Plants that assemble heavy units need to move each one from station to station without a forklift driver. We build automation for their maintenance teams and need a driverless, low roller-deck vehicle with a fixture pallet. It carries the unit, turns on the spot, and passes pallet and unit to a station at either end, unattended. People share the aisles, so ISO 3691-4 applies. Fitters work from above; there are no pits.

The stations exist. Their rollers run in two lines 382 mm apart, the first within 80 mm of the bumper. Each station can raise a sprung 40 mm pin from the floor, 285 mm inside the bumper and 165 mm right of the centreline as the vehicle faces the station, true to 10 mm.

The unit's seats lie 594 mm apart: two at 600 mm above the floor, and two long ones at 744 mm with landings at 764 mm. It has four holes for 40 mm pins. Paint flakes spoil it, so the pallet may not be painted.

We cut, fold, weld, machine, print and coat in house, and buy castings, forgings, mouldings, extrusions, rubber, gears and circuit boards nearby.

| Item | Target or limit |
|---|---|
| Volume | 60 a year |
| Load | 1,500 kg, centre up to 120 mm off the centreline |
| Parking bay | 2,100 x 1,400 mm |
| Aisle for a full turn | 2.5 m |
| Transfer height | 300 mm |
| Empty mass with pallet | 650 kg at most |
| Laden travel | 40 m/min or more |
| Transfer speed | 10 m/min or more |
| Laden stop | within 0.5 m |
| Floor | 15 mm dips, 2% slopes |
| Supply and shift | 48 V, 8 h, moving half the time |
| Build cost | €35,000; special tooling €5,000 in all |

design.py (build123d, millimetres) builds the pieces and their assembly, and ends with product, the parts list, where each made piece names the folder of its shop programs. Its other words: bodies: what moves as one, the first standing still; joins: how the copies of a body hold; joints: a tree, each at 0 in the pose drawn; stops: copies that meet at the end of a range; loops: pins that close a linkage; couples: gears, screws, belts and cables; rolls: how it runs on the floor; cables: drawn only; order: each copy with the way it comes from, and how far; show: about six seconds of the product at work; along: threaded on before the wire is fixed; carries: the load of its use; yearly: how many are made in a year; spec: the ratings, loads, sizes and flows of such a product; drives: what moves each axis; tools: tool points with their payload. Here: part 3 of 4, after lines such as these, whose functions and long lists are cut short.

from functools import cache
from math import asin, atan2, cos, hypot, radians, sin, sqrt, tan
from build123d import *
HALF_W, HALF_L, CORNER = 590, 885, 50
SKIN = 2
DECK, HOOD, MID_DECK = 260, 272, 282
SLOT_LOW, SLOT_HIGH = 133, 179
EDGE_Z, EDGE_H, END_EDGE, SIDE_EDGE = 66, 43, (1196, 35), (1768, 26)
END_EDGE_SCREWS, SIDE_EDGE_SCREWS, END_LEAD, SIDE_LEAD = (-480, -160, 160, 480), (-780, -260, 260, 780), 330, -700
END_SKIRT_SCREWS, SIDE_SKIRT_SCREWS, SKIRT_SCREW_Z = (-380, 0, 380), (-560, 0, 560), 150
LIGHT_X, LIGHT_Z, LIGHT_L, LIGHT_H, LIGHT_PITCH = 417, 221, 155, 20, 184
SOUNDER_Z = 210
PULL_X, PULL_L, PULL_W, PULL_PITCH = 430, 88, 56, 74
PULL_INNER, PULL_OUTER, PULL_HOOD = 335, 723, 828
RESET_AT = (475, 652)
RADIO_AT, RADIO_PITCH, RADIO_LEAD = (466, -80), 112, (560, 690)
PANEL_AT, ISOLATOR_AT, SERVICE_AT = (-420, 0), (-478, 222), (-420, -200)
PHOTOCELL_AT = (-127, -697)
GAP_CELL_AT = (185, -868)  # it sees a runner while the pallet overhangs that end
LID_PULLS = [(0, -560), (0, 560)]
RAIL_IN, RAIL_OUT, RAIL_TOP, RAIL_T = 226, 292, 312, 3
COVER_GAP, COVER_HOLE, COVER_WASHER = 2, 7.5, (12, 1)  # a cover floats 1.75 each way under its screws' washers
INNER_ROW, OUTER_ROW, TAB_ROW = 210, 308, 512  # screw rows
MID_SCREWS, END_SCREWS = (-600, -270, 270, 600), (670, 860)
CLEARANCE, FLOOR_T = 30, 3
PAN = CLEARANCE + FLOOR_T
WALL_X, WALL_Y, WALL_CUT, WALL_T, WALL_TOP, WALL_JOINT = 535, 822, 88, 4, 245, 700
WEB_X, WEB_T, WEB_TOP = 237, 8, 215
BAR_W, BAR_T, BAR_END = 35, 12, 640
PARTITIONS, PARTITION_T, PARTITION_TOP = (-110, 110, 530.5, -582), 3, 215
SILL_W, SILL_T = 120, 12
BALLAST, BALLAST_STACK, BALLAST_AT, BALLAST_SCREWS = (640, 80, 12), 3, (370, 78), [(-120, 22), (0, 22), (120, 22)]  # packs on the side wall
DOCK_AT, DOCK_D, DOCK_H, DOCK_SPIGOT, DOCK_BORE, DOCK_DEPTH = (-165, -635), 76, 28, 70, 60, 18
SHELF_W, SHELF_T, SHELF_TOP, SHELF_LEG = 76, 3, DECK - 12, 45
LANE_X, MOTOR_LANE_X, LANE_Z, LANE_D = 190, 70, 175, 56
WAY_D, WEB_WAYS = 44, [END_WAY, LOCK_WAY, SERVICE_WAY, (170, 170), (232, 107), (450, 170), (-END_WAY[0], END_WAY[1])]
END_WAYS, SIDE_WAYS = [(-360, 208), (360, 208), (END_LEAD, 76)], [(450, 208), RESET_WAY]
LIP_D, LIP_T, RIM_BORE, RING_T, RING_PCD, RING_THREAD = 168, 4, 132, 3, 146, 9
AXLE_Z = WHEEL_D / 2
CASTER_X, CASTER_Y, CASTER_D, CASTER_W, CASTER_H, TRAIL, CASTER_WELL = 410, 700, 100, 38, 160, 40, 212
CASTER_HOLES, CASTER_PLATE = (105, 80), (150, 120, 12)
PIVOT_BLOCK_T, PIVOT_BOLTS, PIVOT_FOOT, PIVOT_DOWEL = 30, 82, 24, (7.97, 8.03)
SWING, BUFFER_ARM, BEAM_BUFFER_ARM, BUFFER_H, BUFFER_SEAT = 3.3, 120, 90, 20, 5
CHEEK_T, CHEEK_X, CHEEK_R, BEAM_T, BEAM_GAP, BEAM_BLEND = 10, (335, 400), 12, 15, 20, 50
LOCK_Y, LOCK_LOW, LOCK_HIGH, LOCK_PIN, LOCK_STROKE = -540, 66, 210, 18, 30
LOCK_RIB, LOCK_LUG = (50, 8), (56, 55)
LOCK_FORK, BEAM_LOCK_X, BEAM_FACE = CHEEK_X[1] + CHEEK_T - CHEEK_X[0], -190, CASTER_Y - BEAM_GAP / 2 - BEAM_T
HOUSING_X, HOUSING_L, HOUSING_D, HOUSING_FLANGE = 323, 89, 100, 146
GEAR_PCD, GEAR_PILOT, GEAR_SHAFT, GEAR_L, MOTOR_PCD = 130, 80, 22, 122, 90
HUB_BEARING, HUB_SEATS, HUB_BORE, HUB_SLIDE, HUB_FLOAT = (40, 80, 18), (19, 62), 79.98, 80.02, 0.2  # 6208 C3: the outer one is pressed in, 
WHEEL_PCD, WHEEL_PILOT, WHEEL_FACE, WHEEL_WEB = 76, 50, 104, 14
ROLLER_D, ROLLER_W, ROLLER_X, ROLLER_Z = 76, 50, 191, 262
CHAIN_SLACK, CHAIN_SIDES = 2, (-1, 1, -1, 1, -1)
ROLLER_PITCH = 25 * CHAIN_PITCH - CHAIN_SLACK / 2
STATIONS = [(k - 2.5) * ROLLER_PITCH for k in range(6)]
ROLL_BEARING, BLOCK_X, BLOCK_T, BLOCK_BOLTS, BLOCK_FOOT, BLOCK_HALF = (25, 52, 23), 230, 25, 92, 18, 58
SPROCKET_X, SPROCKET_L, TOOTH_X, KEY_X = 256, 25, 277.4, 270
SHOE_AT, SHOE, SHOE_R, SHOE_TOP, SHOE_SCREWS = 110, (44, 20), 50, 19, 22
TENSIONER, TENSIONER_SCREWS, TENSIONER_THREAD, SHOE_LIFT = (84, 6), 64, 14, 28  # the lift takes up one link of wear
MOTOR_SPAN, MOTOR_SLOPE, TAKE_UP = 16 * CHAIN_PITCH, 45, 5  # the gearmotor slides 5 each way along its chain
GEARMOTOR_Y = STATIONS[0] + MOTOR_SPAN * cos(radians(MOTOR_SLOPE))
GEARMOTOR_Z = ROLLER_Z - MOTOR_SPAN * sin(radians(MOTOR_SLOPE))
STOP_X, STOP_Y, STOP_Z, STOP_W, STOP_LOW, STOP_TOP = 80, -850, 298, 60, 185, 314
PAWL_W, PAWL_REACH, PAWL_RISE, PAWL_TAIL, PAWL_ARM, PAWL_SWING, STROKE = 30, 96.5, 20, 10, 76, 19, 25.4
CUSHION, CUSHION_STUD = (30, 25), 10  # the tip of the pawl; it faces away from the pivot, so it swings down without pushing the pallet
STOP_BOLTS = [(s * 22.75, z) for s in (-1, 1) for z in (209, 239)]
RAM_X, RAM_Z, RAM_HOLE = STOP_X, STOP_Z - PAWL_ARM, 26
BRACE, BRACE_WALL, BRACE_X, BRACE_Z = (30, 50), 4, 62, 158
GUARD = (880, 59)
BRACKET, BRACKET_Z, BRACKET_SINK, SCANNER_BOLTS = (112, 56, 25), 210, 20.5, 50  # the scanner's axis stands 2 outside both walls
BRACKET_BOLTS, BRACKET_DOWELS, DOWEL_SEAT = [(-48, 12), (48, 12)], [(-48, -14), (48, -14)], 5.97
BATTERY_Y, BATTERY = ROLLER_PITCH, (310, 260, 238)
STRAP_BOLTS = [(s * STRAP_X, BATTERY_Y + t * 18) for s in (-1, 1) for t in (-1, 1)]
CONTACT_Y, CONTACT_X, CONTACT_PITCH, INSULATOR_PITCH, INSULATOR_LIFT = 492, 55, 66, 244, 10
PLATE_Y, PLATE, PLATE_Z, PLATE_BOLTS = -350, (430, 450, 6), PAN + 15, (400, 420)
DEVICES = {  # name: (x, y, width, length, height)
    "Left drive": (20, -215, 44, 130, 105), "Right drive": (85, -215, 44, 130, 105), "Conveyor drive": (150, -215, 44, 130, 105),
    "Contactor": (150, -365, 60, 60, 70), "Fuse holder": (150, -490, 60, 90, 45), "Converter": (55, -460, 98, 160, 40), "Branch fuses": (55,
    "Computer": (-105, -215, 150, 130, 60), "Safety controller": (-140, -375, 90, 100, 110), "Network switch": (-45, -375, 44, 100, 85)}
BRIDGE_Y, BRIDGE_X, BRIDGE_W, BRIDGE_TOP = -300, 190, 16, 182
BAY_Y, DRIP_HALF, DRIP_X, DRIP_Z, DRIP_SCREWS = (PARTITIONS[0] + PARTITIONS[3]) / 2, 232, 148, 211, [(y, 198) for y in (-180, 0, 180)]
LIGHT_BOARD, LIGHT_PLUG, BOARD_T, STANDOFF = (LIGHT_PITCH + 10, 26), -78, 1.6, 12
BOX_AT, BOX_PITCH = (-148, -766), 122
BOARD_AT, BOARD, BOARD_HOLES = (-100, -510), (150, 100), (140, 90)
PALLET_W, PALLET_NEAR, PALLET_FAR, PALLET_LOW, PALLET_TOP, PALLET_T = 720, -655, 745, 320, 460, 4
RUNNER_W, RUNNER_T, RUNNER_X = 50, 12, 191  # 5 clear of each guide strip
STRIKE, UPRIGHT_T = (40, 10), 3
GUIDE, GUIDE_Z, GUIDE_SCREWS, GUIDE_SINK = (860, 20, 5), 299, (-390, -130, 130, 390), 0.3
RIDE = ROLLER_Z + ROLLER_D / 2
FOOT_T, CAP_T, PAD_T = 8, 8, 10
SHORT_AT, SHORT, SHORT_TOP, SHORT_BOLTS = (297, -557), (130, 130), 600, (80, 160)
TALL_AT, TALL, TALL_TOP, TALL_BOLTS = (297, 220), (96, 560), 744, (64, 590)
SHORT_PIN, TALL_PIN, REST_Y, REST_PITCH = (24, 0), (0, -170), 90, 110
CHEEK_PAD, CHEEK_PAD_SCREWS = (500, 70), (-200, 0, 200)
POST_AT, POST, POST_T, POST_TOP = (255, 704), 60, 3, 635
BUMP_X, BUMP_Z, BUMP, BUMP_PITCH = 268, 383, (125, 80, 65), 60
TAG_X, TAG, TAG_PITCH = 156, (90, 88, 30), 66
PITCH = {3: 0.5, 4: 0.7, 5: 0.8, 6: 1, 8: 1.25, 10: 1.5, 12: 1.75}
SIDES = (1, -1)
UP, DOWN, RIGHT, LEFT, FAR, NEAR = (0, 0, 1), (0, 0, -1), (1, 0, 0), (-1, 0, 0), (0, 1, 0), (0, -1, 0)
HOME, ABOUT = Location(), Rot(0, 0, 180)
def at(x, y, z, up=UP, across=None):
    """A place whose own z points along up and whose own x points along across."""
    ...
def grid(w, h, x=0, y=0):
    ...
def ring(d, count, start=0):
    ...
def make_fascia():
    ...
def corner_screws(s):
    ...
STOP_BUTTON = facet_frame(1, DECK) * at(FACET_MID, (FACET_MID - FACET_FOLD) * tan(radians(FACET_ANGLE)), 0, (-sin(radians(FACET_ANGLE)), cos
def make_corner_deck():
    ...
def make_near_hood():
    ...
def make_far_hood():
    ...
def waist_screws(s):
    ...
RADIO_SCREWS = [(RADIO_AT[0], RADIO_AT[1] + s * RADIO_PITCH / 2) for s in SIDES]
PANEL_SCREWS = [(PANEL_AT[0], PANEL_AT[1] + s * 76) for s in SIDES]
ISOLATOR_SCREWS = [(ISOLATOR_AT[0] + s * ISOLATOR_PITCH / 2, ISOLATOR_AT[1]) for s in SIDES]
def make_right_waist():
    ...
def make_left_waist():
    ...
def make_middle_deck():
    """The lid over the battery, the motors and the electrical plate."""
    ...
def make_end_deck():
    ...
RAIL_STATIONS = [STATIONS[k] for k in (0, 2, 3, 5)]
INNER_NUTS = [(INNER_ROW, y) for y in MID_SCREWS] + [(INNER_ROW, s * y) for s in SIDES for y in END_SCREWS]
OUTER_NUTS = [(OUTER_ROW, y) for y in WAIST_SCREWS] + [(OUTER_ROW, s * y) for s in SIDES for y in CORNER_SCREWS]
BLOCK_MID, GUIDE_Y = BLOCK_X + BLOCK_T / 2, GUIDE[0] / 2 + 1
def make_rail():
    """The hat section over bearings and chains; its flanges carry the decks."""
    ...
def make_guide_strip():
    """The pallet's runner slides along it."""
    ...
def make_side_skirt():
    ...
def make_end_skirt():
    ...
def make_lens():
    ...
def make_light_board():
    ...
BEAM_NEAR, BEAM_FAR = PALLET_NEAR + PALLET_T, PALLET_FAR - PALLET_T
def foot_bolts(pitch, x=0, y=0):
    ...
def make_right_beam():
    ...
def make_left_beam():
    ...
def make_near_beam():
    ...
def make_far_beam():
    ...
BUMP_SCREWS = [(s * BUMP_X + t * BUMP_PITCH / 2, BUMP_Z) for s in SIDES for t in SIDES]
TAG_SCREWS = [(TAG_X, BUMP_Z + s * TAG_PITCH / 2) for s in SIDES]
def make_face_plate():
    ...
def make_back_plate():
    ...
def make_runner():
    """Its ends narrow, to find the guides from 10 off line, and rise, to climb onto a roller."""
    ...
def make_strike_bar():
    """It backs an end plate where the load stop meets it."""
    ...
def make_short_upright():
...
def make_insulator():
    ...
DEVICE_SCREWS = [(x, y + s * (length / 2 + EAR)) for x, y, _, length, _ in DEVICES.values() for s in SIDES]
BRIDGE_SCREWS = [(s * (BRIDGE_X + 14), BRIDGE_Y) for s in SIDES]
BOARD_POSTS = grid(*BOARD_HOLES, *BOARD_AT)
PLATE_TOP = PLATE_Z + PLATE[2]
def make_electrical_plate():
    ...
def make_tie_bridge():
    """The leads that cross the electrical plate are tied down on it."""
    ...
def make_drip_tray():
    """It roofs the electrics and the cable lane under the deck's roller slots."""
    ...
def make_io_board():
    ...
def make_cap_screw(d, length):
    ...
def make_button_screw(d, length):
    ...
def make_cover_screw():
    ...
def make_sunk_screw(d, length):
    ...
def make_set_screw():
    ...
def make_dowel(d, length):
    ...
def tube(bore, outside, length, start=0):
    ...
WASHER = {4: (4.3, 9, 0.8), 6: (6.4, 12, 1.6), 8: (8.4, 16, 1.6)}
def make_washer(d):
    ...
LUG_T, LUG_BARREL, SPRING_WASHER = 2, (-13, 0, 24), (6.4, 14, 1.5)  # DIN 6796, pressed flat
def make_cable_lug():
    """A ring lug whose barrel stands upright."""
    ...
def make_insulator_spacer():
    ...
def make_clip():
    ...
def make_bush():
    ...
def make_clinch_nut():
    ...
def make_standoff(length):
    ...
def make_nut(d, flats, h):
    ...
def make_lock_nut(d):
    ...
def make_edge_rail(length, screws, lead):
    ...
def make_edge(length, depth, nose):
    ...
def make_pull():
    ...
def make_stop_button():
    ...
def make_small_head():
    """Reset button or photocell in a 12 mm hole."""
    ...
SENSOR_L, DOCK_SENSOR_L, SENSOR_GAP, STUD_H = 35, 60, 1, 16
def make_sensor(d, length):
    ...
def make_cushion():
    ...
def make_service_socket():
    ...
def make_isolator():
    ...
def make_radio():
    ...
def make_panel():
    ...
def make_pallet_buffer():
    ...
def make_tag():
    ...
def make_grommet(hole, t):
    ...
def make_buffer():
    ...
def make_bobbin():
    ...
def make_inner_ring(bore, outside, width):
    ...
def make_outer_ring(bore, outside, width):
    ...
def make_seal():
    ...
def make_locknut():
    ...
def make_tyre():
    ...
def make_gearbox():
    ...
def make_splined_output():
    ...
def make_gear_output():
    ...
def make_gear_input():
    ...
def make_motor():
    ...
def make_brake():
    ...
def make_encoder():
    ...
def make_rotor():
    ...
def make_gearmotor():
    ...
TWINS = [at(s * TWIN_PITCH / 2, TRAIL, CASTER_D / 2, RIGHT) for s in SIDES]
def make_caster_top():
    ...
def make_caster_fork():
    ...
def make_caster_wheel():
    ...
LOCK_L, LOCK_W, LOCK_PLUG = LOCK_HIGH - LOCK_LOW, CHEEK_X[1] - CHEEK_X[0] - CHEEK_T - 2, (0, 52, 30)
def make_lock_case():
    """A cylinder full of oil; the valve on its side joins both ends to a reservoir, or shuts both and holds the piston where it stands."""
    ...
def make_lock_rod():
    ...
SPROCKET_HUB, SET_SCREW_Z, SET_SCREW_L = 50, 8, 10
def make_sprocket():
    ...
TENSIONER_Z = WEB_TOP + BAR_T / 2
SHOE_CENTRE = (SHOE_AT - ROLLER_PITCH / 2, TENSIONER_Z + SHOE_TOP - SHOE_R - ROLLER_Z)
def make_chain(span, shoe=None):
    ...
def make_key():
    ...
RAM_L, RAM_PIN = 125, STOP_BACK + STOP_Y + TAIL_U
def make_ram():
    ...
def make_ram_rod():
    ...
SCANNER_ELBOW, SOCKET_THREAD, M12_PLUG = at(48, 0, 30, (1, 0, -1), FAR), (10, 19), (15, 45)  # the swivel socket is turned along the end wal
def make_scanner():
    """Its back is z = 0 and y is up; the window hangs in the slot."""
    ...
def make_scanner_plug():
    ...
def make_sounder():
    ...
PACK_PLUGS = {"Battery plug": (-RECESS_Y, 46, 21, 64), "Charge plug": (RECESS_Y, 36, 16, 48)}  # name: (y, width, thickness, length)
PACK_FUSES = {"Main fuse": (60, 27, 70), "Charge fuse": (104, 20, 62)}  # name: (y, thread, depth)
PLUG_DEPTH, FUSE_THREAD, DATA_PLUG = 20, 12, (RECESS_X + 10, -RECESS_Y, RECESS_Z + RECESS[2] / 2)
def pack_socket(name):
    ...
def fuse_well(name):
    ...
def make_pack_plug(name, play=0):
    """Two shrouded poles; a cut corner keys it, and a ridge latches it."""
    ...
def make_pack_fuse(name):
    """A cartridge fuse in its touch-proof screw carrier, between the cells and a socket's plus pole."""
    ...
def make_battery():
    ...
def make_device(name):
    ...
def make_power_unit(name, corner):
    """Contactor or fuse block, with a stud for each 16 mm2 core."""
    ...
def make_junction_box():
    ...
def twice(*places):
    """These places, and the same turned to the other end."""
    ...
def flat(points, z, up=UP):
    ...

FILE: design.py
def outward(s, x, y, z):
    """On side s, with z pointing outward and y up."""
    return at(s * x, y, z, (s, 0, 0), (0, s, 0))


def on(places, points, z=0, up=UP):
    return [p * at(x, y, z, up) for p in places for x, y in points]


HUBS = [outward(s, HOUSING_X, 0, AXLE_Z) for s in SIDES]
MOTORS = [p * Pos(0, 0, -GEAR_L) for p in HUBS]
PIVOT_BLOCKS = [p * outward(s, PIVOT_SPAN, 0, AXLE_Z) for p in PIVOTS for s in SIDES]
CASTERS = [Pos(s * CASTER_X, y) for y in (-CASTER_Y, CASTER_Y) for s in SIDES]
BLOCKS = [outward(s, BLOCK_X, y, ROLLER_Z) for y in STATIONS for s in SIDES]
GEARMOTOR = outward(1, WEB_X, GEARMOTOR_Y, GEARMOTOR_Z)
CHAINED = [(k, s) for k in range(6) for s in SIDES if (k, s) != (5, 1)]
SPROCKETS = [outward(s, SPROCKET_X, STATIONS[k], ROLLER_Z) for k, s in CHAINED] + [outward(1, SPROCKET_X, GEARMOTOR_Y, GEARMOTOR_Z) * Rot(0, 0, -90)]
TENSIONERS = [outward(s, BLOCK_MID + BAR_W / 2, y, TENSIONER_Z) for s, y in SHOES]
TENSIONER_BOLTS = [(s * TENSIONER_SCREWS / 2, 0) for s in SIDES]
LOCKS = [Pos(s * (CHEEK_X[0] + LOCK_FORK / 2), LOCK_Y, LOCK_LOW) for s in SIDES] + [Pos(BEAM_LOCK_X, BEAM_FACE - LOCK_FORK / 2, LOCK_LOW) * Rot(0, 0, -90)]
LOCK_PINS = [p * at(s * (LOCK_FORK + LOCK_PLAY) / 2, 0, z, (s, 0, 0), DOWN) for p, s in zip(LOCKS, (1, -1, -1)) for z in (LOCK_L, 0)]
BEAM_FORK = (BEAM_FACE, BEAM_FACE - LOCK_FORK + CHEEK_T)
DOCKS = twice(Pos(*DOCK_AT, CLEARANCE))
BALLAST_PACKS = twice(*[outward(1, WALL_X, s * BALLAST_AT[0], BALLAST_AT[1]) for s in SIDES])
CONTACTS = [Pos(s * CONTACT_X, CONTACT_Y, PAN + INSULATOR_LIFT) for s in SIDES]
SCANNER_PLUG = WING * Pos(0, 0, BRACKET[2]) * SCANNER_ELBOW * Pos(0, 0, SOCKET_THREAD[0])
BOXES = twice(Pos(*BOX_AT, PAN) * Rot(0, 0, 90))
DRIP_TRAYS = [Pos(0, BAY_Y) * turn for turn in (HOME, ABOUT)]
PACK = Pos(0, BATTERY_Y, PAN + SKIN)
CONTACT_TOP = PAN + INSULATOR_LIFT + INSULATOR[2]
STOPS = twice(outward(1, STOP_X, STOP_Y, STOP_Z))
RAMS = twice(at(RAM_X, -STOP_BACK, RAM_Z, NEAR))
LIGHTS = twice(*[at(s * LIGHT_X, -HALF_L, LIGHT_Z, NEAR, (s, 0, 0)) for s in SIDES])
LIGHT_POSTS = [(s * LIGHT_PITCH / 2, 0) for s in SIDES]
PULLS = twice(Pos(PULL_X, -PULL_INNER, DECK), Pos(PULL_X, -PULL_OUTER, DECK), Pos(-PULL_X, -PULL_INNER, DECK), Pos(-PULL_X, -PULL_HOOD, HOOD)) + flat(LID_PULLS, MID_DECK)
RESETS, PHOTOCELLS, GAP_CELLS = twice(Pos(RESET_AT[0], -RESET_AT[1], DECK)), twice(Pos(*PHOTOCELL_AT, MID_DECK)), twice(Pos(*GAP_CELL_AT, MID_DECK))
END_EDGES, SIDE_EDGES = twice(at(0, -HALF_L, EDGE_Z, NEAR)), twice(outward(1, HALF_W, 0, EDGE_Z))
SHORTS = [Pos(s * SHORT_AT[0], SHORT_AT[1]) * turn for s, turn in zip(SIDES, (HOME, ABOUT))]
TALLS = [Pos(s * TALL_AT[0], TALL_AT[1]) for s in SIDES]

TALL_SIDES = [outward(s, TALL_AT[0] + TALL[0] / 2, TALL_AT[1], PALLET_TOP + FOOT_T + TALL_H / 2) for s in SIDES]
GUIDES = twice(*[at(RAIL_IN, s * GUIDE_Y, GUIDE_Z, LEFT) for s in SIDES])
FACE = at(0, PALLET_NEAR, 0, NEAR)


def lifted(places, z):
    return [p * Pos(0, 0, z) for p in places]


PLACES = {
    "Floor plate": [Pos(0, 0, CLEARANCE)],
    "Web": [at(x, 0, 0, RIGHT) for x in (WEB_X, -WEB_X - WEB_T)],
    "Partition": [at(0, y + PARTITION_T / 2, 0, NEAR) for y in PARTITIONS],
    "Sill": lifted(PIVOTS, PAN),
    "Lock rib": [at(s * sum(SIDE_BAY) / 2, LOCK_Y + t * LOCK_LUG[0] / 2, PAN + LOCK_RIB[0] / 2, (0, t, 0)) for s in SIDES for t in SIDES] + [at(BEAM_RIB_X, WEB_END - (SIDE_BAY[1] - SIDE_BAY[0]) / 2, PAN + LOCK_RIB[0] / 2, RIGHT)],
    "Lock lug": [outward(s, x, LOCK_Y, PAN + LOCK_LUG[1] / 2) for s in SIDES for x in CHEEK_X],
    "Beam lug": [at(BEAM_LUG_X, y, PAN + LOCK_LUG[1] / 2, NEAR) for y in BEAM_FORK],
    "Dock socket": DOCKS,
    "Side wall": twice(HOME),
    "Isolator bracket": [HOME],
    "End wall": twice(HOME),
    "Doubler": twice(at(0, -STOP_BACK, 0, NEAR)),
    "Stop brace": twice(at(BRACE_X, BRACE[0] / 2 - STOP_BACK, BRACE_Z, RIGHT)),
    "Chain guard": twice(Pos(0, -WALL_Y - GUARD[1] / 2, SLOT_HIGH)),
    "Ballast plate": [p * Pos(0, 0, k * BALLAST[2]) for p in BALLAST_PACKS for k in range(BALLAST_STACK)],
    "Ballast screw": on(BALLAST_PACKS, BALLAST_SCREWS, BALLAST_STACK * BALLAST[2]),
    "Long bar": [Pos(s * BLOCK_MID, 0, WEB_TOP) for s in SIDES],
    "Short bar": [Pos(s * BLOCK_MID, 0, WEB_TOP) for s in SIDES],
    "Rocker buffer": flat(BUFFERS, PAN),
    "Bump screw": flat(BUFFERS, PAN + BUFFER_SEAT),
    "Lane grommet": [at(s * x, y + PARTITION_T / 2, LANE_Z, NEAR) for y in PARTITIONS for x in (LANE_X, MOTOR_LANE_X) for s in SIDES if x == LANE_X or y < 0],
    "Web grommet": [outward(s, WEB_X, y, z) for s in SIDES for y, z in WEB_WAYS],
    "Wall grommet": twice(*[at(x, -WEB_END, z, NEAR) for x, z in END_WAYS], *[outward(1, WALL_X - WALL_T, y, z) for y, z in SIDE_WAYS]),
    "Rocker cheek": [at(x if s > 0 else -x - CHEEK_T, 0, 0, RIGHT) for s in SIDES for x in CHEEK_X],
    "Beam cheek": [at(0, CASTER_Y + y, 0, NEAR) for y in (-BEAM_GAP / 2, BEAM_GAP / 2 + BEAM_T)],
    "Lock arm": [at(0, y, 0, NEAR) for y in BEAM_FORK],
    "Caster plate": lifted(CASTERS, CASTER_H),
    "Pivot shaft": [p * outward(1, 0, 0, AXLE_Z) for p in PIVOTS],
    "Pivot block": PIVOT_BLOCKS,
    "Pivot bush": PIVOT_BLOCKS,
    "Pivot screw": on(PIVOTS, PIVOT_SCREWS, PAN + SILL_T + PIVOT_FOOT),
    "Pivot dowel": on(PIVOTS, PIVOT_DOWELS, PAN),
    "Lock cylinder": LOCKS,
    "Lock rod": LOCKS,
    "Lock pin": LOCK_PINS,
    "Lock washer": lifted(LOCK_PINS, -LOCK_GRIP),
    "Lock clip": lifted(LOCK_PINS, -LOCK_GRIP - (CLIP_GROOVE + CLIP[2]) / 2),
    "Caster top": CASTERS,
    "Caster fork": CASTERS,
    "Caster wheel": [p * twin for p in CASTERS for twin in TWINS],
    "Caster screw": on(CASTERS, grid(*CASTER_HOLES), CASTER_H - 8, DOWN),
    "Drive housing": HUBS,
    "Housing screw": on(HUBS, HOUSING_BOLTS, 0, DOWN),
    "Hub bearing inner": [p * Pos(0, 0, z) for p in HUBS for z in HUB_SEATS],
    "Hub bearing outer": [p * Pos(0, 0, z) for p in HUBS for z in HUB_SEATS],
    "Bearing spacer": lifted(HUBS, SEAT_GAP[0]),
    "Hub seal": lifted(HUBS, HOUSING_L - 8),
    "Axle": HUBS,
    "Locknut": lifted(HUBS, HUB_SEATS[0] - 9),
    "Wheel core": HUBS,
    "Tyre": HUBS,
    "Tyre ring": lifted(HUBS, RIM[1]),
    "Ring screw": on(HUBS, RING_SCREWS, RIM[1] + RING_T),
    "Wheel screw": on(HUBS, ring(WHEEL_PCD, 6), WHEEL_FACE + WHEEL_WEB),
    "Gearbox case": HUBS,
    "Gearbox output": HUBS,
    "Gearbox input": HUBS,
    "Gearbox screw": on(HUBS, GEAR_BOLTS, -12, DOWN),
    "Motor stator": MOTORS,
    "Motor rotor": MOTORS,
    "Motor brake": MOTORS,
    "Motor encoder": MOTORS,
    "Motor screw": on(MOTORS, ring(MOTOR_PCD, 4, 45), -10, DOWN),
    "Gearmotor case": [GEARMOTOR],
    "Gearmotor output": [GEARMOTOR * Rot(0, 0, -90)],
    "Gearmotor screw": on([GEARMOTOR], GEAR_BOLTS, WEB_T + WASHER[8][2]),
    "Gearmotor washer": on([GEARMOTOR], GEAR_BOLTS, WEB_T),
    "Gearmotor nut": on([GEARMOTOR], GEAR_BOLTS, -12, DOWN),
    "Roller shaft": [outward(1, 0, y, ROLLER_Z) for y in STATIONS],
    "Roller": [outward(s, ROLLER_X - ROLLER_W / 2, y, ROLLER_Z) for y in STATIONS for s in SIDES],
    "Roller bearing inner": BLOCKS,
    "Roller bearing outer": BLOCKS,
    "Bearing block": BLOCKS,
    "Shim": [Pos(s * BLOCK_MID, y, WEB_TOP + BAR_T) for y in STATIONS for s in SIDES],
    "Block screw": [Pos(s * BLOCK_MID, y + t * BLOCK_BOLTS / 2, ROLLER_Z - BLOCK_BASE + BLOCK_FOOT) for y in STATIONS for s in SIDES for t in SIDES],
    "Key": [Pos(s * KEY_X, STATIONS[k], ROLLER_Z + KEY_SEAT) for k, s in CHAINED],
    "Sprocket": SPROCKETS,
    "Set screw": [p * at(0, KEY_SEAT + 6 + SET_SCREW_L, SET_SCREW_Z, FAR) for p in SPROCKETS],
    "Tensioner plate": TENSIONERS,
    "Tensioner washer": on(TENSIONERS, TENSIONER_BOLTS, TENSIONER[1]),
    "Tensioner screw": on(TENSIONERS, TENSIONER_BOLTS, TENSIONER[1] + WASHER[6][2]),
    "Chain shoe": lifted(TENSIONERS, TENSIONER[1]),
    "Shoe screw": on(TENSIONERS, SHOE_HOLES, TENSIONER[1] + SHOE[1]),
    "Roller chain": [at(s * TOOTH_X, y + ROLLER_PITCH / 2, ROLLER_Z, RIGHT) for s, y in zip(CHAIN_SIDES, STATIONS)],
    "Motor chain": [outward(1, TOOTH_X, (STATIONS[0] + GEARMOTOR_Y) / 2, (ROLLER_Z + GEARMOTOR_Z) / 2) * Rot(0, 0, -MOTOR_SLOPE)],
    "Stop block": STOPS,
    "Pawl": STOPS,
    "Pawl cushion": [p * NOSE for p in STOPS],
    "Stop sensor": twice(at(STOP_X, STOP_Y + FLAG_BACK + SENSOR_GAP, UP_SENSOR[1], FAR)) + on(STOPS, [DOWN_SENSOR], -PAWL_TAIL / 2 - SENSOR_GAP, DOWN),
    "Sensor nut": twice(at(STOP_X, -STOP_BACK, UP_SENSOR[1], FAR)) + on(STOPS, [DOWN_SENSOR], -STOP_W / 2, DOWN),
    "Pawl dowel": lifted(STOPS, -STOP_W / 2),
    "Stop screw": twice(*[at(STOP_X + x, -WALL_Y - STOP_LEG, z, NEAR) for x, z in STOP_BOLTS]),
    "Actuator case": RAMS,
    "Actuator rod": RAMS,
    "Actuator pin": [p * at(-10, 0, -RAM_PIN, RIGHT) for p in RAMS],
    "Actuator screw": twice(*[at(x, 6 - STOP_BACK, z, FAR) for x, z in RAM_SCREWS]),
    "Scanner bracket": twice(WING),
    "Scanner": lifted(twice(WING), BRACKET[2]),
    "Scanner plug": twice(SCANNER_PLUG),
    "Scanner screw": on(twice(WING), [(s * SCANNER_BOLTS / 2, 0) for s in SIDES], BRACKET_SINK, DOWN),
    "Bracket dowel": on(twice(WING), BRACKET_DOWELS, -WALL_T),
    "Bracket screw": on(twice(WING), BRACKET_BOLTS, BRACKET[2]),
    "Sounder": twice(at(0, -WALL_Y, SOUNDER_Z, NEAR)),
    "Sounder screw": twice(*[at(x, -WALL_Y - 3, z, NEAR) for x, z in SOUNDER_SCREWS]),
    "Junction box": BOXES,
    "Box screw": flat(BOX_SCREWS, PAN + 4),
    "Dock sensor": lifted(DOCKS, DOCK_DEPTH + SENSOR_GAP),
    "Dock nut": lifted(DOCKS, DOCK_H),
    "Insulator spacer": flat(INSULATOR_SCREWS, PAN),
    "Insulator": [Pos(0, CONTACT_Y, PAN + INSULATOR_LIFT)],
    "Charging contact": CONTACTS,
    "Cable lug": CONTACTS,
    "Spring washer": lifted(CONTACTS, LUG_T),
    "Lug screw": lifted(CONTACTS, LUG_T + SPRING_WASHER[2]),
    "Contact washer": on([Pos(0, CONTACT_Y)], CONTACT_SCREWS, CONTACT_TOP),
    "Contact screw": on([Pos(0, CONTACT_Y)], CONTACT_SCREWS, CONTACT_TOP + WASHER[6][2]),
    "Insulator washer": flat(INSULATOR_SCREWS, CONTACT_TOP),
    "Insulator screw": flat(INSULATOR_SCREWS, CONTACT_TOP + WASHER[4][2]),
    "Battery tray": [Pos(0, BATTERY_Y, PAN)],
    "Battery": [PACK],
    **{name: [PACK * fuse_well(name)] for name in PACK_FUSES},
    **{name: [PACK * pack_socket(name)] for name in PACK_PLUGS},
    "Battery strap": [PACK],
    "Strap screw": flat(STRAP_BOLTS, PAN + 2 * SKIN),
    "Plate mount": flat(grid(*PLATE_BOLTS, 0, PLATE_Y), PAN),
    "Electrical plate": [Pos(0, PLATE_Y, PLATE_Z)],
    "Plate screw": flat(grid(*PLATE_BOLTS, 0, PLATE_Y), PLATE_TOP),
    **{name: [Pos(x, y, PLATE_TOP)] for name, (x, y, *_) in DEVICES.items()},
    "Device screw": flat(DEVICE_SCREWS, PLATE_TOP + 3),
    "Tie bridge": [Pos(0, BRIDGE_Y, PLATE_TOP)],
    "Bridge screw": flat(BRIDGE_SCREWS, PLATE_TOP + SKIN),
    "Drip tray": DRIP_TRAYS,
    "Tray screw": [p * at(WEB_X - SKIN, y, z, LEFT) for p in DRIP_TRAYS for y, z in DRIP_SCREWS],
    "Standoff": flat(BOARD_POSTS, PLATE_Z) + on(LIGHTS, LIGHT_POSTS, 0, DOWN),
    "IO board": [Pos(*BOARD_AT, PLATE_Z + STANDOFF)],
    "Board screw": flat(BOARD_POSTS, PLATE_Z + STANDOFF + BOARD_T) + on(LIGHTS, LIGHT_POSTS, -STANDOFF - BOARD_T, DOWN),
    "End skirt": twice(HOME),
    "Side skirt": twice(HOME),
    "End edge rail": END_EDGES,
    "End edge": END_EDGES,
    "Side edge rail": SIDE_EDGES,
    "Side edge": SIDE_EDGES,
    "Edge screw": on(END_EDGES, [(x, 0) for x in END_EDGE_SCREWS], -SKIN, DOWN) + on(SIDE_EDGES, [(y, 0) for y in SIDE_EDGE_SCREWS], -SKIN, DOWN),
    "Skirt screw": twice(*[at(x, -WALL_Y - SKIN, SKIRT_SCREW_Z, NEAR) for x in END_SKIRT_SCREWS], *[outward(1, WALL_X + SKIN, y, SKIRT_SCREW_Z) for y in SIDE_SKIRT_SCREWS]),
    "Rail": twice(HOME),
    "Clinch nut": twice(*flat(INNER_NUTS, MID_DECK - SKIN - RAIL_T, DOWN), *flat(OUTER_NUTS, DECK - SKIN - RAIL_T, DOWN)),
    "Rail screw": twice(*flat([(BLOCK_MID, y) for y in RAIL_STATIONS], RAIL_TOP)),
    "Guide strip": GUIDES,
    "Guide screw": on(GUIDES, [(y, 0) for y in GUIDE_SCREWS], GUIDE[2] - GUIDE_SINK),
    "Fascia": twice(HOME),
    "Corner deck": twice(HOME),
    "Near hood": [HOME],
    "Far hood": [ABOUT],
    "Lens": lifted(LIGHTS, -SKIN),
    "Light board": lifted(LIGHTS, -STANDOFF - BOARD_T),
    "Flush pull": PULLS,
    "Pull screw": on(PULLS, [(s * PULL_PITCH / 2, 0) for s in SIDES], 3),
    "Pull nut": on(PULLS, [(s * PULL_PITCH / 2, 0) for s in SIDES], -SKIN, DOWN),
    "Stop button": twice(STOP_BUTTON),
    "Panel nut": lifted(twice(STOP_BUTTON) + [Pos(*SERVICE_AT, DECK)], -SKIN - 6),
    "Reset button": RESETS,
    "Photocell": PHOTOCELLS,
    "Gap photocell": GAP_CELLS,
    "Thin nut": lifted(RESETS + PHOTOCELLS + GAP_CELLS, -SKIN - 6),
    "Deck grommet": [Pos(*RADIO_LEAD, HOOD - SKIN)],
    "Right waist cover": [HOME],
    "Left waist cover": [HOME],
    "Wireless client": [Pos(*RADIO_AT, DECK)],
    "Operator panel": [Pos(*PANEL_AT, DECK)],
    "Isolator": [Pos(*ISOLATOR_AT, SHELF_TOP)],
    "Isolator screw": flat(ISOLATOR_SCREWS, SHELF_TOP + 5),
    "Service socket": [Pos(*SERVICE_AT, DECK)],
    "Panel screw": flat(RADIO_SCREWS, DECK + 6) + flat(PANEL_SCREWS, DECK + 5),
    "Waist nut": flat(RADIO_SCREWS + PANEL_SCREWS, DECK - SKIN, DOWN),
    "Middle deck": [Pos(0, 0, MID_DECK - SKIN)],
    "End deck": twice(Pos(0, 0, MID_DECK - SKIN)),
    "Deck screw": twice(*flat(corner_screws(1) + corner_screws(-1) + waist_screws(1), DECK), *flat([(s * INNER_ROW, y) for s in SIDES for y in (*MID_SCREWS[:2], *[-v for v in END_SCREWS])], MID_DECK)),
    "Right beam": [HOME],
    "Left beam": [HOME],
    "Near beam": [Pos(0, BEAM_NEAR)],
    "Far beam": [Pos(0, BEAM_FAR) * ABOUT],
    "Face plate": [at(0, BEAM_NEAR, 0, NEAR)],
    "Back plate": [at(0, PALLET_FAR, 0, NEAR)],
    "Runner": [Pos(s * RUNNER_X, (PALLET_NEAR + PALLET_FAR) / 2, RIDE) * turn for s, turn in zip(SIDES, (HOME, ABOUT))],
    "Strike bar": [Pos(0, y, PALLET_LOW) for y in (BEAM_NEAR + STRIKE[0] / 2, BEAM_FAR - STRIKE[0] / 2)],
    "End post": [Pos(s * POST_AT[0], POST_AT[1], PALLET_TOP) for s in SIDES],
    "Post cap": [Pos(s * POST_AT[0], POST_AT[1], POST_TOP - PALLET_T) for s in SIDES],
    "Short foot": lifted(SHORTS, PALLET_TOP),
    "Short upright": lifted(SHORTS, PALLET_TOP + FOOT_T),
    "Short cap": lifted(SHORTS, SHORT_TOP - PAD_T - CAP_T),
    "Short pad": lifted(SHORTS, SHORT_TOP - PAD_T),
    "Tall foot": lifted(TALLS, PALLET_TOP),
    "Tall channel": [p * Pos(0, 0, PALLET_TOP + FOOT_T) * turn for p, turn in zip(TALLS, (HOME, ABOUT))],
    "Tall side": lifted(TALL_SIDES, -PALLET_T),
    "Tall cap": lifted(TALLS, TALL_TOP - PAD_T - CAP_T),
    "Tall pad": lifted(TALLS, TALL_TOP - PAD_T),
    "Cheek pad": on(TALL_SIDES, [(0, CHEEK_PAD_Z)]),
    "Rest": on(TALLS, [(0, REST_Y)], TALL_TOP),
    "Locating pin": on(SHORTS, [SHORT_PIN], SHORT_TOP - PAD_T) + on(TALLS, [TALL_PIN], TALL_TOP - PAD_T),
    "Pad screw": on(SHORTS, SHORT_PAD_SCREWS, SHORT_TOP) + on(TALLS, TALL_PAD_SCREWS, TALL_TOP),
    "Cheek screw": on(TALL_SIDES, [(y, CHEEK_PAD_Z) for y in CHEEK_PAD_SCREWS], PAD_T),
    "Pin nut": on(SHORTS, [SHORT_PIN], SHORT_TOP - PAD_T - CAP_T, DOWN) + on(TALLS, [TALL_PIN], TALL_TOP - PAD_T - CAP_T, DOWN),
    "Rest screw": on(TALLS, REST_SCREWS, TALL_TOP + REST_H),
    "Foot screw": on(SHORTS, foot_bolts(SHORT_BOLTS), PALLET_TOP + FOOT_T) + on(TALLS, foot_bolts(TALL_BOLTS), PALLET_TOP + FOOT_T),
    "Foot nut": on(SHORTS, foot_bolts(SHORT_BOLTS), PALLET_TOP - PALLET_T, DOWN) + on(TALLS, foot_bolts(TALL_BOLTS), PALLET_TOP - PALLET_T, DOWN),
    "Pallet buffer": on([FACE], [(s * BUMP_X, BUMP_Z) for s in SIDES]),
    "Buffer screw": on([FACE], BUMP_SCREWS, 14),
    "Buffer nut": on([FACE], BUMP_SCREWS, -PALLET_T, DOWN),
    "Data tag": on([FACE], [(TAG_X, BUMP_Z)]),
    "Tag screw": on([FACE], TAG_SCREWS, 10),
}


def copies(name, piece):
    return [place * piece for place in PLACES[name]]


if __name__ == "__main__":
    assembly = Compound(children=[
        *copies("Floor plate", make_floor()),  # Floor plate
        *copies("Web", make_web()),  # Web
        *copies("Partition", make_partition()),  # Partition
        *copies("Sill", make_sill()),  # Sill
        *copies("Lock rib", make_lock_rib()),  # Lock rib
        *copies("Lock lug", make_lock_lug()),  # Lock lug
        *copies("Beam lug", make_beam_lug()),  # Beam lug
        *copies("Dock socket", make_dock_socket()),  # Dock socket
        *copies("Side wall", make_side_wall()),  # Side wall
        *copies("Isolator bracket", make_isolator_bracket()),  # Isolator bracket
        *copies("End wall", make_end_wall()),  # End wall
        *copies("Doubler", make_doubler()),  # Doubler
        *copies("Stop brace", make_stop_brace()),  # Stop brace
        *copies("Chain guard", make_chain_guard()),  # Chain guard
        *copies("Ballast plate", make_ballast_plate()),  # Ballast plate
        *copies("Ballast screw", make_cap_screw(5, 45)),  # Ballast screw
        *copies("Long bar", make_long_bar()),  # Long bar
        *copies("Short bar", make_short_bar()),  # Short bar
        *copies("Rocker buffer", make_buffer()),  # Rocker buffer
        *copies("Bump screw", make_cap_screw(4, 10)),  # Bump screw
        *copies("Lane grommet", make_grommet(LANE_D, PARTITION_T)),  # Lane grommet
        *copies("Web grommet", make_grommet(WAY_D, WEB_T)),  # Web grommet
        *copies("Wall grommet", make_grommet(WAY_D, WALL_T)),  # Wall grommet
        *copies("Rocker cheek", make_rocker_cheek()),  # Rocker cheek
        *copies("Beam cheek", make_beam_cheek()),  # Beam cheek
        *copies("Lock arm", make_lock_arm()),  # Lock arm
        *copies("Caster plate", make_caster_plate()),  # Caster plate
        *copies("Pivot shaft", make_pivot_shaft()),  # Pivot shaft
        *copies("Pivot block", make_pivot_block()),  # Pivot block
        *copies("Pivot bush", make_bush()),  # Pivot bush
        *copies("Pivot screw", make_cap_screw(10, 35)),  # Pivot screw
        *copies("Pivot dowel", make_dowel(8, 20)),  # Pivot dowel
        *copies("Lock cylinder", make_lock_case()),  # Lock cylinder
        *copies("Lock rod", make_lock_rod()),  # Lock rod
        *copies("Lock pin", make_lock_pin()),  # Lock pin
        *copies("Lock washer", tube(*LOCK_WASHER)),  # Lock washer
        *copies("Lock clip", make_clip()),  # Lock clip
        *copies("Caster top", make_caster_top()),  # Caster top
        *copies("Caster fork", make_caster_fork()),  # Caster fork
        *copies("Caster wheel", make_caster_wheel()),  # Caster wheel
        *copies("Caster screw", make_cap_screw(10, 20)),  # Caster screw
        *copies("Drive housing", make_housing()),  # Drive housing
        *copies("Housing screw", make_cap_screw(8, 20)),  # Housing screw
        *copies("Hub bearing inner", make_inner_ring(*HUB_BEARING)),  # Hub bearing inner
        *copies("Hub bearing outer", make_outer_ring(*HUB_BEARING)),  # Hub bearing outer
        *copies("Bearing spacer", make_spacer()),  # Bearing spacer
        *copies("Hub seal", make_seal()),  # Hub seal
        *copies("Axle", make_axle()),  # Axle
        *copies("Locknut", make_locknut()),  # Locknut
        *copies("Wheel core", make_wheel_core()),  # Wheel core
        *copies("Tyre", make_tyre()),  # Tyre
        *copies("Tyre ring", make_tyre_ring()),  # Tyre ring
        *copies("Ring screw", make_button_screw(5, 10)),  # Ring screw
        *copies("Wheel screw", make_cap_screw(10, 25)),  # Wheel screw
        *copies("Gearbox case", make_gearbox()),  # Gearbox case
        *copies("Gearbox output", make_splined_output()),  # Gearbox output
        *copies("Gearbox input", make_gear_input()),  # Gearbox input
        *copies("Gearbox screw", make_cap_screw(8, 35)),  # Gearbox screw
        *copies("Motor stator", make_motor()),  # Motor stator
        *copies("Motor rotor", make_rotor()),  # Motor rotor
        *copies("Motor brake", make_brake()),  # Motor brake
        *copies("Motor encoder", make_encoder()),  # Motor encoder
        *copies("Motor screw", make_cap_screw(6, 20)),  # Motor screw
        *copies("Gearmotor case", make_gearmotor()),  # Gearmotor case
        *copies("Gearmotor output", make_gear_output()),  # Gearmotor output
        *copies("Gearmotor screw", make_cap_screw(8, 35)),  # Gearmotor screw
        *copies("Gearmotor washer", make_washer(8)),  # Gearmotor washer
        *copies("Gearmotor nut", make_lock_nut(8)),  # Gearmotor nut
        *copies("Roller shaft", make_roller_shaft()),  # Roller shaft
        *copies("Roller", make_roller()),  # Roller
        *copies("Roller bearing inner", make_inner_ring(*ROLL_BEARING)),  # Roller bearing inner
        *copies("Roller bearing outer", make_outer_ring(*ROLL_BEARING)),  # Roller bearing outer
        *copies("Bearing block", make_bearing_block()),  # Bearing block
        *copies("Shim", make_shim()),  # Shim
        *copies("Block screw", make_cap_screw(8, 30)),  # Block screw
        *copies("Key", make_key()),  # Key
        *copies("Sprocket", make_sprocket()),  # Sprocket
        *copies("Set screw", make_set_screw()),  # Set screw
        *copies("Tensioner plate", make_tensioner()),  # Tensioner plate
        *copies("Tensioner washer", make_washer(6)),  # Tensioner washer
        *copies("Tensioner screw", make_cap_screw(6, 20)),  # Tensioner screw
        *copies("Chain shoe", make_shoe()),  # Chain shoe
        *copies("Shoe screw", make_sunk_screw(6, 25)),  # Shoe screw
        *copies("Roller chain", make_chain(ROLLER_PITCH, SHOE_CENTRE)),  # Roller chain
        *copies("Motor chain", make_chain(MOTOR_SPAN)),  # Motor chain
        *copies("Stop block", make_stop_block()),  # Stop block
        *copies("Pawl", make_pawl()),  # Pawl
        *copies("Pawl cushion", make_cushion()),  # Pawl cushion
        *copies("Stop sensor", make_sensor(8, SENSOR_L)),  # Stop sensor
        *copies("Sensor nut", make_nut(8, 13, 4)),  # Sensor nut

        *copies("Pawl dowel", make_dowel(12, 60)),  # Pawl dowel
        *copies("Stop screw", make_cap_screw(8, 65)),  # Stop screw
        *copies("Actuator case", make_ram()),  # Actuator case
        *copies("Actuator rod", make_ram_rod()),  # Actuator rod
        *copies("Actuator pin", make_dowel(6, 20)),  # Actuator pin
        *copies("Actuator screw", make_cap_screw(5, 16)),  # Actuator screw
        *copies("Scanner bracket", make_scanner_bracket()),  # Scanner bracket
        *copies("Scanner", make_scanner()),  # Scanner
        *copies("Scanner plug", make_scanner_plug()),  # Scanner plug
        *copies("Scanner screw", make_cap_screw(5, 12)),  # Scanner screw
        *copies("Bracket dowel", make_dowel(6, 14)),  # Bracket dowel
        *copies("Bracket screw", make_cap_screw(4, 30)),  # Bracket screw
        *copies("Sounder", make_sounder()),  # Sounder
        *copies("Sounder screw", make_cap_screw(4, 8)),  # Sounder screw
        *copies("Junction box", make_junction_box()),  # Junction box
        *copies("Box screw", make_cap_screw(4, 8)),  # Box screw
        *copies("Dock sensor", make_sensor(12, DOCK_SENSOR_L)),  # Dock sensor
        *copies("Dock nut", make_nut(12, 18, 6)),  # Dock nut
        *copies("Insulator spacer", make_insulator_spacer()),  # Insulator spacer
        *copies("Insulator", make_insulator()),  # Insulator
        *copies("Charging contact", make_contact()),  # Charging contact
        *copies("Cable lug", make_cable_lug()),  # Cable lug
        *copies("Spring washer", tube(*SPRING_WASHER)),  # Spring washer
        *copies("Lug screw", make_cap_screw(6, 12)),  # Lug screw
        *copies("Contact washer", make_washer(6)),  # Contact washer
        *copies("Contact screw", make_cap_screw(6, 20)),  # Contact screw
        *copies("Insulator washer", make_washer(4)),  # Insulator washer
        *copies("Insulator screw", make_cap_screw(4, 25)),  # Insulator screw
        *copies("Battery tray", make_tray()),  # Battery tray
        *copies("Battery", make_battery()),  # Battery
        *copies("Main fuse", make_pack_fuse("Main fuse")),  # Main fuse
        *copies("Charge fuse", make_pack_fuse("Charge fuse")),  # Charge fuse
        *copies("Battery plug", make_pack_plug("Battery plug")),  # Battery plug
        *copies("Charge plug", make_pack_plug("Charge plug")),  # Charge plug
        *copies("Battery strap", make_strap()),  # Battery strap
        *copies("Strap screw", make_cap_screw(4, 8)),  # Strap screw
        *copies("Plate mount", make_bobbin()),  # Plate mount
        *copies("Electrical plate", make_electrical_plate()),  # Electrical plate
        *copies("Plate screw", make_cap_screw(4, 12)),  # Plate screw
        *copies("Left drive", make_device("Left drive")),  # Left drive
        *copies("Right drive", make_device("Right drive")),  # Right drive
        *copies("Conveyor drive", make_device("Conveyor drive")),  # Conveyor drive
        *copies("Contactor", make_power_unit("Contactor", 26)),  # Contactor
        *copies("Fuse holder", make_power_unit("Fuse holder", 4)),  # Fuse holder
        *copies("Converter", make_device("Converter")),  # Converter
        *copies("Branch fuses", make_power_unit("Branch fuses", 4)),  # Branch fuses
        *copies("Computer", make_device("Computer")),  # Computer
        *copies("Safety controller", make_device("Safety controller")),  # Safety controller
        *copies("Network switch", make_device("Network switch")),  # Network switch
        *copies("Device screw", make_cap_screw(4, 10)),  # Device screw
        *copies("Tie bridge", make_tie_bridge()),  # Tie bridge
        *copies("Bridge screw", make_cap_screw(4, 8)),  # Bridge screw
        *copies("Drip tray", make_drip_tray()),  # Drip tray
        *copies("Tray screw", make_button_screw(4, 8)),  # Tray screw
        *copies("Standoff", make_standoff(STANDOFF)),  # Standoff
        *copies("IO board", make_io_board()),  # IO board
        *copies("Board screw", make_button_screw(3, 6)),  # Board screw
        *copies("End skirt", make_end_skirt()),  # End skirt
        *copies("Side skirt", make_side_skirt()),  # Side skirt
        *copies("End edge rail", make_edge_rail(END_EDGE[0], END_EDGE_SCREWS, END_LEAD)),  # End edge rail
        *copies("End edge", make_edge(*END_EDGE, 24)),  # End edge
        *copies("Side edge rail", make_edge_rail(SIDE_EDGE[0], SIDE_EDGE_SCREWS, SIDE_LEAD)),  # Side edge rail
        *copies("Side edge", make_edge(*SIDE_EDGE, 14)),  # Side edge
        *copies("Edge screw", make_button_screw(4, 6)),  # Edge screw
        *copies("Skirt screw", make_button_screw(4, 8)),  # Skirt screw
        *copies("Rail", make_rail()),  # Rail
        *copies("Clinch nut", make_clinch_nut()),  # Clinch nut
        *copies("Rail screw", make_button_screw(5, 10)),  # Rail screw
        *copies("Guide strip", make_guide_strip()),  # Guide strip
        *copies("Guide screw", make_sunk_screw(3, 8)),  # Guide screw
        *copies("Fascia", make_fascia()),  # Fascia
        *copies("Corner deck", make_corner_deck()),  # Corner deck
        *copies("Near hood", make_near_hood()),  # Near hood
        *copies("Far hood", make_far_hood()),  # Far hood
        *copies("Lens", make_lens()),  # Lens
        *copies("Light board", make_light_board()),  # Light board
        *copies("Flush pull", make_pull()),  # Flush pull
        *copies("Pull screw", make_sunk_screw(4, 12)),  # Pull screw
        *copies("Pull nut", make_lock_nut(4)),  # Pull nut
        *copies("Stop button", make_stop_button()),  # Stop button
        *copies("Panel nut", make_nut(22, 27, 6)),  # Panel nut
        *copies("Reset button", make_small_head()),  # Reset button
        *copies("Photocell", make_small_head()),  # Photocell
        *copies("Gap photocell", make_small_head()),  # Gap photocell
        *copies("Thin nut", make_nut(12, 18, 6)),  # Thin nut
        *copies("Deck grommet", make_grommet(12, SKIN)),  # Deck grommet
        *copies("Right waist cover", make_right_waist()),  # Right waist cover
        *copies("Left waist cover", make_left_waist()),  # Left waist cover
        *copies("Wireless client", make_radio()),  # Wireless client
        *copies("Operator panel", make_panel()),  # Operator panel
        *copies("Isolator", make_isolator()),  # Isolator
        *copies("Isolator screw", make_button_screw(4, 10)),  # Isolator screw
        *copies("Service socket", make_service_socket()),  # Service socket
        *copies("Panel screw", make_cap_screw(4, 16)),  # Panel screw
        *copies("Waist nut", make_lock_nut(4)),  # Waist nut
        *copies("Middle deck", make_middle_deck()),  # Middle deck
        *copies("End deck", make_end_deck()),  # End deck
        *copies("Deck screw", make_cover_screw()),  # Deck screw
        *copies("Right beam", make_right_beam()),  # Right beam
        *copies("Left beam", make_left_beam()),  # Left beam
        *copies("Near beam", make_near_beam()),  # Near beam
        *copies("Far beam", make_far_beam()),  # Far beam
        *copies("Face plate", make_face_plate()),  # Face plate
        *copies("Back plate", make_back_plate()),  # Back plate
        *copies("Runner", make_runner()),  # Runner
        *copies("Strike bar", make_strike_bar()),  # Strike bar
        *copies("End post", make_post()),  # End post
        *copies("Post cap", make_post_cap()),  # Post cap
        *copies("Short foot", make_short_foot()),  # Short foot
        *copies("Short upright", make_short_upright()),  # Short upright
        *copies("Short cap", make_short_cap()),  # Short cap
        *copies("Short pad", make_short_pad()),  # Short pad
        *copies("Tall foot", make_tall_foot()),  # Tall foot
        *copies("Tall channel", make_tall_channel()),  # Tall channel
        *copies("Tall side", make_tall_side()),  # Tall side
        *copies("Tall cap", make_tall_cap()),  # Tall cap
        *copies("Tall pad", make_tall_pad()),  # Tall pad
        *copies("Cheek pad", make_cheek_pad()),  # Cheek pad
        *copies("Rest", make_rest()),  # Rest
        *copies("Locating pin", make_locating_pin()),  # Locating pin
        *copies("Pad screw", make_sunk_screw(6, 20)),  # Pad screw
        *copies("Cheek screw", make_sunk_screw(4, 16)),  # Cheek screw
        *copies("Pin nut", make_nut(*PIN_NUT)),  # Pin nut
        *copies("Rest screw", make_sunk_screw(6, 40)),  # Rest screw
        *copies("Foot screw", make_cap_screw(8, 25)),  # Foot screw
        *copies("Foot nut", make_lock_nut(8)),  # Foot nut
        *copies("Pallet buffer", make_pallet_buffer()),  # Pallet buffer
        *copies("Buffer screw", make_cap_screw(8, 30)),  # Buffer screw
        *copies("Buffer nut", make_lock_nut(8)),  # Buffer nut
        *copies("Data tag", make_tag()),  # Data tag
        *copies("Tag screw", make_cap_screw(4, 16)),  # Tag screw
    ])


def named(name, *numbers):
    """Copies of a piece by their numbers; all of them if none is given."""
    return [f"{name}-{k}" for k in numbers or range(1, len(PLACES[name]) + 1)]


def share(k, count, *names):
    """The k-th of count equal shares of each piece's copies, counted from 1."""
    return [f"{name}-{(k - 1) * n + i + 1}" for name in names for n in [len(PLACES[name]) // count] for i in range(n)]


def place_of(copy):
    name, _, k = copy.rpartition("-")
    return PLACES[name][int(k) - 1]


def point(place, *local):
    return [round(v, 3) for v in (place * Pos(*local or (0, 0, 0))).position]


def way(place, *local):
    return [round(a - b, 4) for a, b in zip((place * Pos(*local or UP)).position, place.position)]


def put(what, direction=UP, travel=300):
    return {"put": [what] if isinstance(what, str) else what, "from": list(direction), "travel": travel}


def fit(what, travel=40, sign=1):
    """Steps that bring copies in along their own z."""
    steps = {}
    for copy in [what] if isinstance(what, str) else what:
        steps.setdefault(tuple(way(place_of(copy), 0, 0, sign)), []).append(copy)
    return [put(names, direction, travel) for direction, names in steps.items()]


def reach_in(screws, motor, back, aside=20):
    """Screws or nuts round a motor are lowered beside it, moved in line with their holes and driven."""
    return [{"put": [c], "path": [way(place_of(c), 0, 0, back), [0, aside if place_of(c).position.Y > motor.position.Y else -aside, 0], [0, 0, 300]]} for c in screws]


def first(*what):
    return {"put": list(what)}


def group(name, *steps):
    return {"group": name, "steps": list(steps)}


def thread(d, start, end, male=False, pitch=None):
    return {"male": male, "d": d, "pitch": pitch or PITCH[d], "from": list(start), "to": list(end)}


def fuse_thread(name, place, male=False):
    return thread(PACK_FUSES[name][1], point(place), point(place, 0, 0, -FUSE_THREAD), male, 1.5)


def made(material, finish, *names):
    return {name: {"folder": name.lower().replace(" ", "_"), "material": material, "finish": finish} for name in names}


def bought(what, finish, grams, material="steel", **more):
    return {"bought": what, "finish": finish, "grams": grams, "material": material, **more}


YELLOW, GREY, BLACK, STEEL, PLASTIC, RUBBER = "#f7c500 paint", "dark grey paint", "blackened steel", "zinc steel", "black plastic", "black rubber"
# Screws in tapped holes go in with medium threadlocker; those in the running gear, the chain drive and the load stops are of class 12.9
SCREWS = {
    "Pivot screw": "ISO4762 M10x35", "Caster screw": "ISO4762 M10x20", "Housing screw": "ISO4762 M8x20", "Wheel screw": "ISO4762 M10x25", "Gearbox screw": "ISO4762 M8x35",
    "Motor screw": "ISO4762 M6x20", "Gearmotor screw": "ISO4762 M8x35", "Block screw": "ISO4762 M8x30", "Set screw": "ISO4026 M6x10", "Stop screw": "ISO4762 M8x65",
    "Actuator screw": "ISO4762 M5x16", "Scanner screw": "ISO4762 M5x12", "Bracket screw": "ISO4762 M4x30", "Sounder screw": "ISO4762 M4x8", "Box screw": "ISO4762 M4x8",
    "Contact screw": "ISO4762 M6x20", "Insulator screw": "ISO4762 M4x25", "Strap screw": "ISO4762 M4x8", "Plate screw": "ISO4762 M4x12", "Device screw": "ISO4762 M4x10",
    "Board screw": "ISO7380 M3x6", "Edge screw": "ISO7380 M4x6", "Skirt screw": "ISO7380 M4x8", "Rail screw": "ISO7380 M5x10", "Pull screw": "ISO10642 M4x12",
    "Panel screw": "ISO4762 M4x16", "Pad screw": "ISO10642 M6x20", "Rest screw": "ISO10642 M6x40", "Foot screw": "ISO4762 M8x25",
    "Buffer screw": "ISO4762 M8x30", "Tag screw": "ISO4762 M4x16", "Guide screw": "ISO10642 M3x8", "Ring screw": "ISO7380 M5x10", "Bump screw": "ISO4762 M4x10",
    "Cheek screw": "ISO10642 M4x16", "Tensioner screw": "ISO4762 M6x20", "Shoe screw": "ISO10642 M6x25", "Bridge screw": "ISO4762 M4x8", "Tray screw": "ISO7380 M4x8",
    "Lug screw": "ISO4762 M6x12", "Isolator screw": "ISO7380 M4x10", "Ballast screw": "ISO4762 M5x45"}
CASTER = "twin-wheel swivel caster, wheels 100 x 38 of cast polyurethane on iron, trail 40, 750 kg rolling, 1500 kg standing"
GEARBOX = "planetary gearbox 40:1, 140 N m rated, 250 accelerating, 420 in an emergency stop, flange 110, splined shaft ISO 14 6 x 21 x 25, flank-centred, with 0.15 of play"
MOTOR = "brushless servo motor 48 V 750 W, 2.4 N m, 3000 rpm, with 24 V 3.2 N m brake and 1000-line safety encoder"
ROLL_MOTOR = "geared brushless servo motor 48 V 400 W, 60:1, with 24 V 2.5 N m brake and 1000-line safety encoder"
ROLL_BEARING_NAME = "sealed spherical roller bearing 22205, 25 x 52 x 23, static rating 44 kN"
LOCK = "hydraulic locking cylinder 40/20, stroke 30, holds 25 kN, with its own oil, a sprung 12 cm3 reservoir for the rod's volume and a latching 24 V 8 W seat valve, which stays open or shut without power and has a position switch"
BATTERY_PACK = "LiFePO4 battery 48 V 80 Ah, 150 A, with management board, thermistors, charge switch, 100 A main fuse, 50 A charge fuse, touch-proof sockets and two lifting bars"
ACTUATOR = "linear actuator 24 V 20 W, 200 N, stroke 30, with adjustable end switches"
END_SENSING, SIDE_SENSING = (f"pressure-sensitive safety edge in its aluminium rail, {length} long" for length, _ in (END_EDGE, SIDE_EDGE))
SERVO = "servo drive 48 V, 20 A, 60 A peak, CANopen, with safe torque off, brake output and encoder splitter"

PIECES = {
    **made("mild steel S235", YELLOW, "Floor plate", "Web", "Partition", "Sill", "Side wall", "End wall", "Chain guard", "Long bar", "Short bar", "Lock rib", "Lock lug", "Beam lug", "Dock socket", "Isolator bracket"),
    **made("structural steel S355", YELLOW, "Doubler", "Stop brace"),
    **made("mild steel S235", STEEL, "Tensioner plate", "Ballast plate"),
    **made("structural steel S355", GREY, "Rocker cheek", "Beam cheek", "Lock arm", "Caster plate", "Pivot shaft"),
    **made("steel C45", BLACK, "Drive housing", "Bearing spacer", "Roller shaft", "Stop block", "Pawl", "Locating pin"),
    **made("steel C45", STEEL, "Roller"),
    **made("alloy steel 42CrMo4", BLACK, "Axle", "Lock pin"),
    **made("cast iron", BLACK, "Wheel core"),
    **made("aluminium 6061-T6", "aluminium", "Scanner bracket", "Bearing block", "Pivot block"),
    **made("aluminium 5052-H32", "aluminium", "Electrical plate", "Drip tray"),
    **made("galvanised steel DX51D", STEEL, "Battery tray", "Battery strap", "Tyre ring", "Shim", "Tie bridge"),
    **made("copper", "copper", "Charging contact"),
    **made("steel DC01", YELLOW, "End skirt", "Side skirt", "Rail", "Fascia", "Corner deck", "Near hood", "Far hood", "Right waist cover", "Left waist cover", "Middle deck", "End deck"),
    **made("acrylic", "#3ee61e plastic", "Lens"),
    **made("FR4", "green plastic", "IO board", "Light board"),
    **made("stainless steel 304", "stainless steel", "Right beam", "Left beam", "Near beam", "Far beam", "Face plate", "Back plate", "Runner", "Strike bar", "End post", "Post cap",
           "Short foot", "Short upright", "Short cap", "Tall foot", "Tall channel", "Tall side", "Tall cap"),
    **made("acetal (POM)", PLASTIC, "Guide strip", "Short pad", "Tall pad", "Cheek pad", "Rest", "Chain shoe"),
    **made("phenolic laminate", "#6b3f1d plastic", "Insulator"),
    **{name: {"bought": size} for name, size in SCREWS.items()},
    "Deck screw": bought("button head screw M4 x 10 with a captive washer 12 x 1", STEEL, 2, threads=[thread(4, (0, 0, 0), (0, 0, COVER_WASHER[1] - 10), True)]),
    **{name: {"bought": "ISO7089 M6"} for name in ("Contact washer", "Tensioner washer")},
    "Gearmotor washer": {"bought": "ISO7089 M8"},
    "Insulator spacer": bought("spacer sleeve 4.3 x 10 x 10", STEEL, 5),
    "Insulator washer": {"bought": "ISO7089 M4"},
    "Clinch nut": {"bought": "CLINCH M4"},
    **{name: {"bought": "ISO10511 M4"} for name in ("Pull nut", "Waist nut")},
    **{name: {"bought": "ISO7040 M8"} for name in ("Foot nut", "Buffer nut", "Gearmotor nut")},
    "Pin nut": bought("hexagon nut ISO 4032 M12, A2", "stainless steel", 16, "stainless steel 304", threads=[thread(12, (0, 0, 0), (0, 0, PIN_NUT[2]))]),
    "Pawl dowel": {"bought": "ISO2338 12x60"},
    "Actuator pin": {"bought": "ISO2338 6x20"},
    "Bracket dowel": {"bought": "ISO2338 6x14"},
    "Pivot dowel": {"bought": "ISO2338 8x20"},
    "Lock clip": {"bought": "DIN6799 12"},
    "Sensor nut": {"bought": "ISO4035 M8x1"},
    "Standoff": {"bought": "STANDOFF M3x12"},
    **{name: {"bought": "ISO4035 M12x1"} for name in ("Thin nut", "Dock nut")},
    "Lock washer": bought("plain washer ISO 7092, size 18, 19 x 30 x 3", STEEL, 10),
    "Spring washer": bought("conical spring washer DIN 6796 M6", BLACK, 1.5),
    "Cable lug": bought("tinned tubular ring lug 10 mm2, M6, angled 90 degrees", "copper", 8, "copper"),
    "Roller bearing inner": bought(ROLL_BEARING_NAME, "steel", 70),
    "Roller bearing outer": bought(ROLL_BEARING_NAME, "steel", 190),
    "Hub bearing inner": bought("ball bearing 6208-2RS/C3, 40 x 80 x 18", "steel", 120),
    "Hub bearing outer": bought("ball bearing 6208-2RS/C3, 40 x 80 x 18", "steel", 250),
    "Pivot bush": bought("self-lubricating flanged bush 30 x 38 x 35, bronze with graphite plugs", "bronze", 150, "phosphor bronze"),
    "Lock cylinder": bought(LOCK, "black paint", 1850),
    "Lock rod": bought(LOCK, "steel", 700),
    "Pawl cushion": bought("polyurethane buffer 30 x 25 with an M8 stud, 35 J at 9 kN", "dark grey plastic", 35, "polyurethane", threads=[thread(8, (0, 0, 0), (0, 0, -CUSHION_STUD), True)]),
    "Stop sensor": bought("inductive sensor M8, 24 V 0.3 W, range 2", "stainless steel", 12, "stainless steel 304", threads=[thread(8, (0, 0, 0), (0, 0, SENSOR_L), True, 1)]),
    "Dock sensor": bought("inductive safety sensor M12, 24 V 0.5 W, range 4, PL d, two outputs", "stainless steel", 35, "stainless steel 304", threads=[thread(12, (0, 0, 0), (0, 0, DOCK_SENSOR_L), True, 1)]),
    "Hub seal": bought("shaft seal 50 x 80 x 8, NBR", RUBBER, 35, "rubber NBR"),
    "Locknut": bought("self-locking bearing locknut KM8, M40 x 1.5", "steel", 85, threads=[thread(40, (0, 0, 0), (0, 0, 9), pitch=1.5)]),
    "Tyre": bought("press-on tyre 200 x 60 x 160, polyurethane 93 Shore A on a steel band", "#b0703a plastic", 1700, "polyurethane"),
    "Rocker buffer": bought("rubber buffer 30 x 20 with a moulded-in steel washer for M4", RUBBER, 20, "rubber NR"),
    "Plate mount": bought("rubber mount 15 x 15, M4 stud and M4 thread", RUBBER, 8, "rubber NR", threads=[thread(4, (0, 0, 0), (0, 0, -6), True), thread(4, (0, 0, 15), (0, 0, 8))]),
    "Lane grommet": bought("rubber grommet for a 56 hole in 3 plate", RUBBER, 12, "rubber EPDM"),
    "Web grommet": bought("rubber grommet for a 44 hole in 8 plate", RUBBER, 10, "rubber EPDM"),
    "Wall grommet": bought("rubber grommet for a 44 hole in 4 plate", RUBBER, 7, "rubber EPDM"),
    "Deck grommet": bought("rubber grommet for a 12 hole in 2 sheet", RUBBER, 1, "rubber EPDM"),
    "Caster top": bought(CASTER, STEEL, 1300),
    "Caster fork": bought(CASTER, STEEL, 1400),
    "Caster wheel": bought(CASTER, "#b0703a plastic", 1100),
    "Gearbox case": bought(GEARBOX, "aluminium", 3300, threads=[thread(6, (x, y, -GEAR_L), (x, y, -100)) for x, y in ring(MOTOR_PCD, 4, 45)]),
    "Gearbox output": bought(GEARBOX, "steel", 1100),
    "Gearbox input": bought(GEARBOX, "steel", 250),
    "Motor stator": bought(MOTOR, "black paint", 2100),
    "Motor rotor": bought(MOTOR, "steel", 800),
    "Motor brake": bought(MOTOR, "dark grey paint", 700),
    "Motor encoder": bought(MOTOR, "#c0281e plastic", 150),
    "Gearmotor case": bought(ROLL_MOTOR, "black paint", 6000),
    "Gearmotor output": bought(ROLL_MOTOR, "steel", 1100),
    "Key": bought("parallel key DIN 6885 A 6 x 6 x 25", "steel", 7),
    "Sprocket": bought("sprocket 08B-1, 16 teeth, hub 50 x 25, bore 22 with keyway", BLACK, 360, threads=[thread(6, (0, KEYWAY[1], SET_SCREW_Z), (0, SPROCKET_HUB / 2, SET_SCREW_Z))]),
    "Roller chain": bought("roller chain 08B-1, 66 links", BLACK, 570),
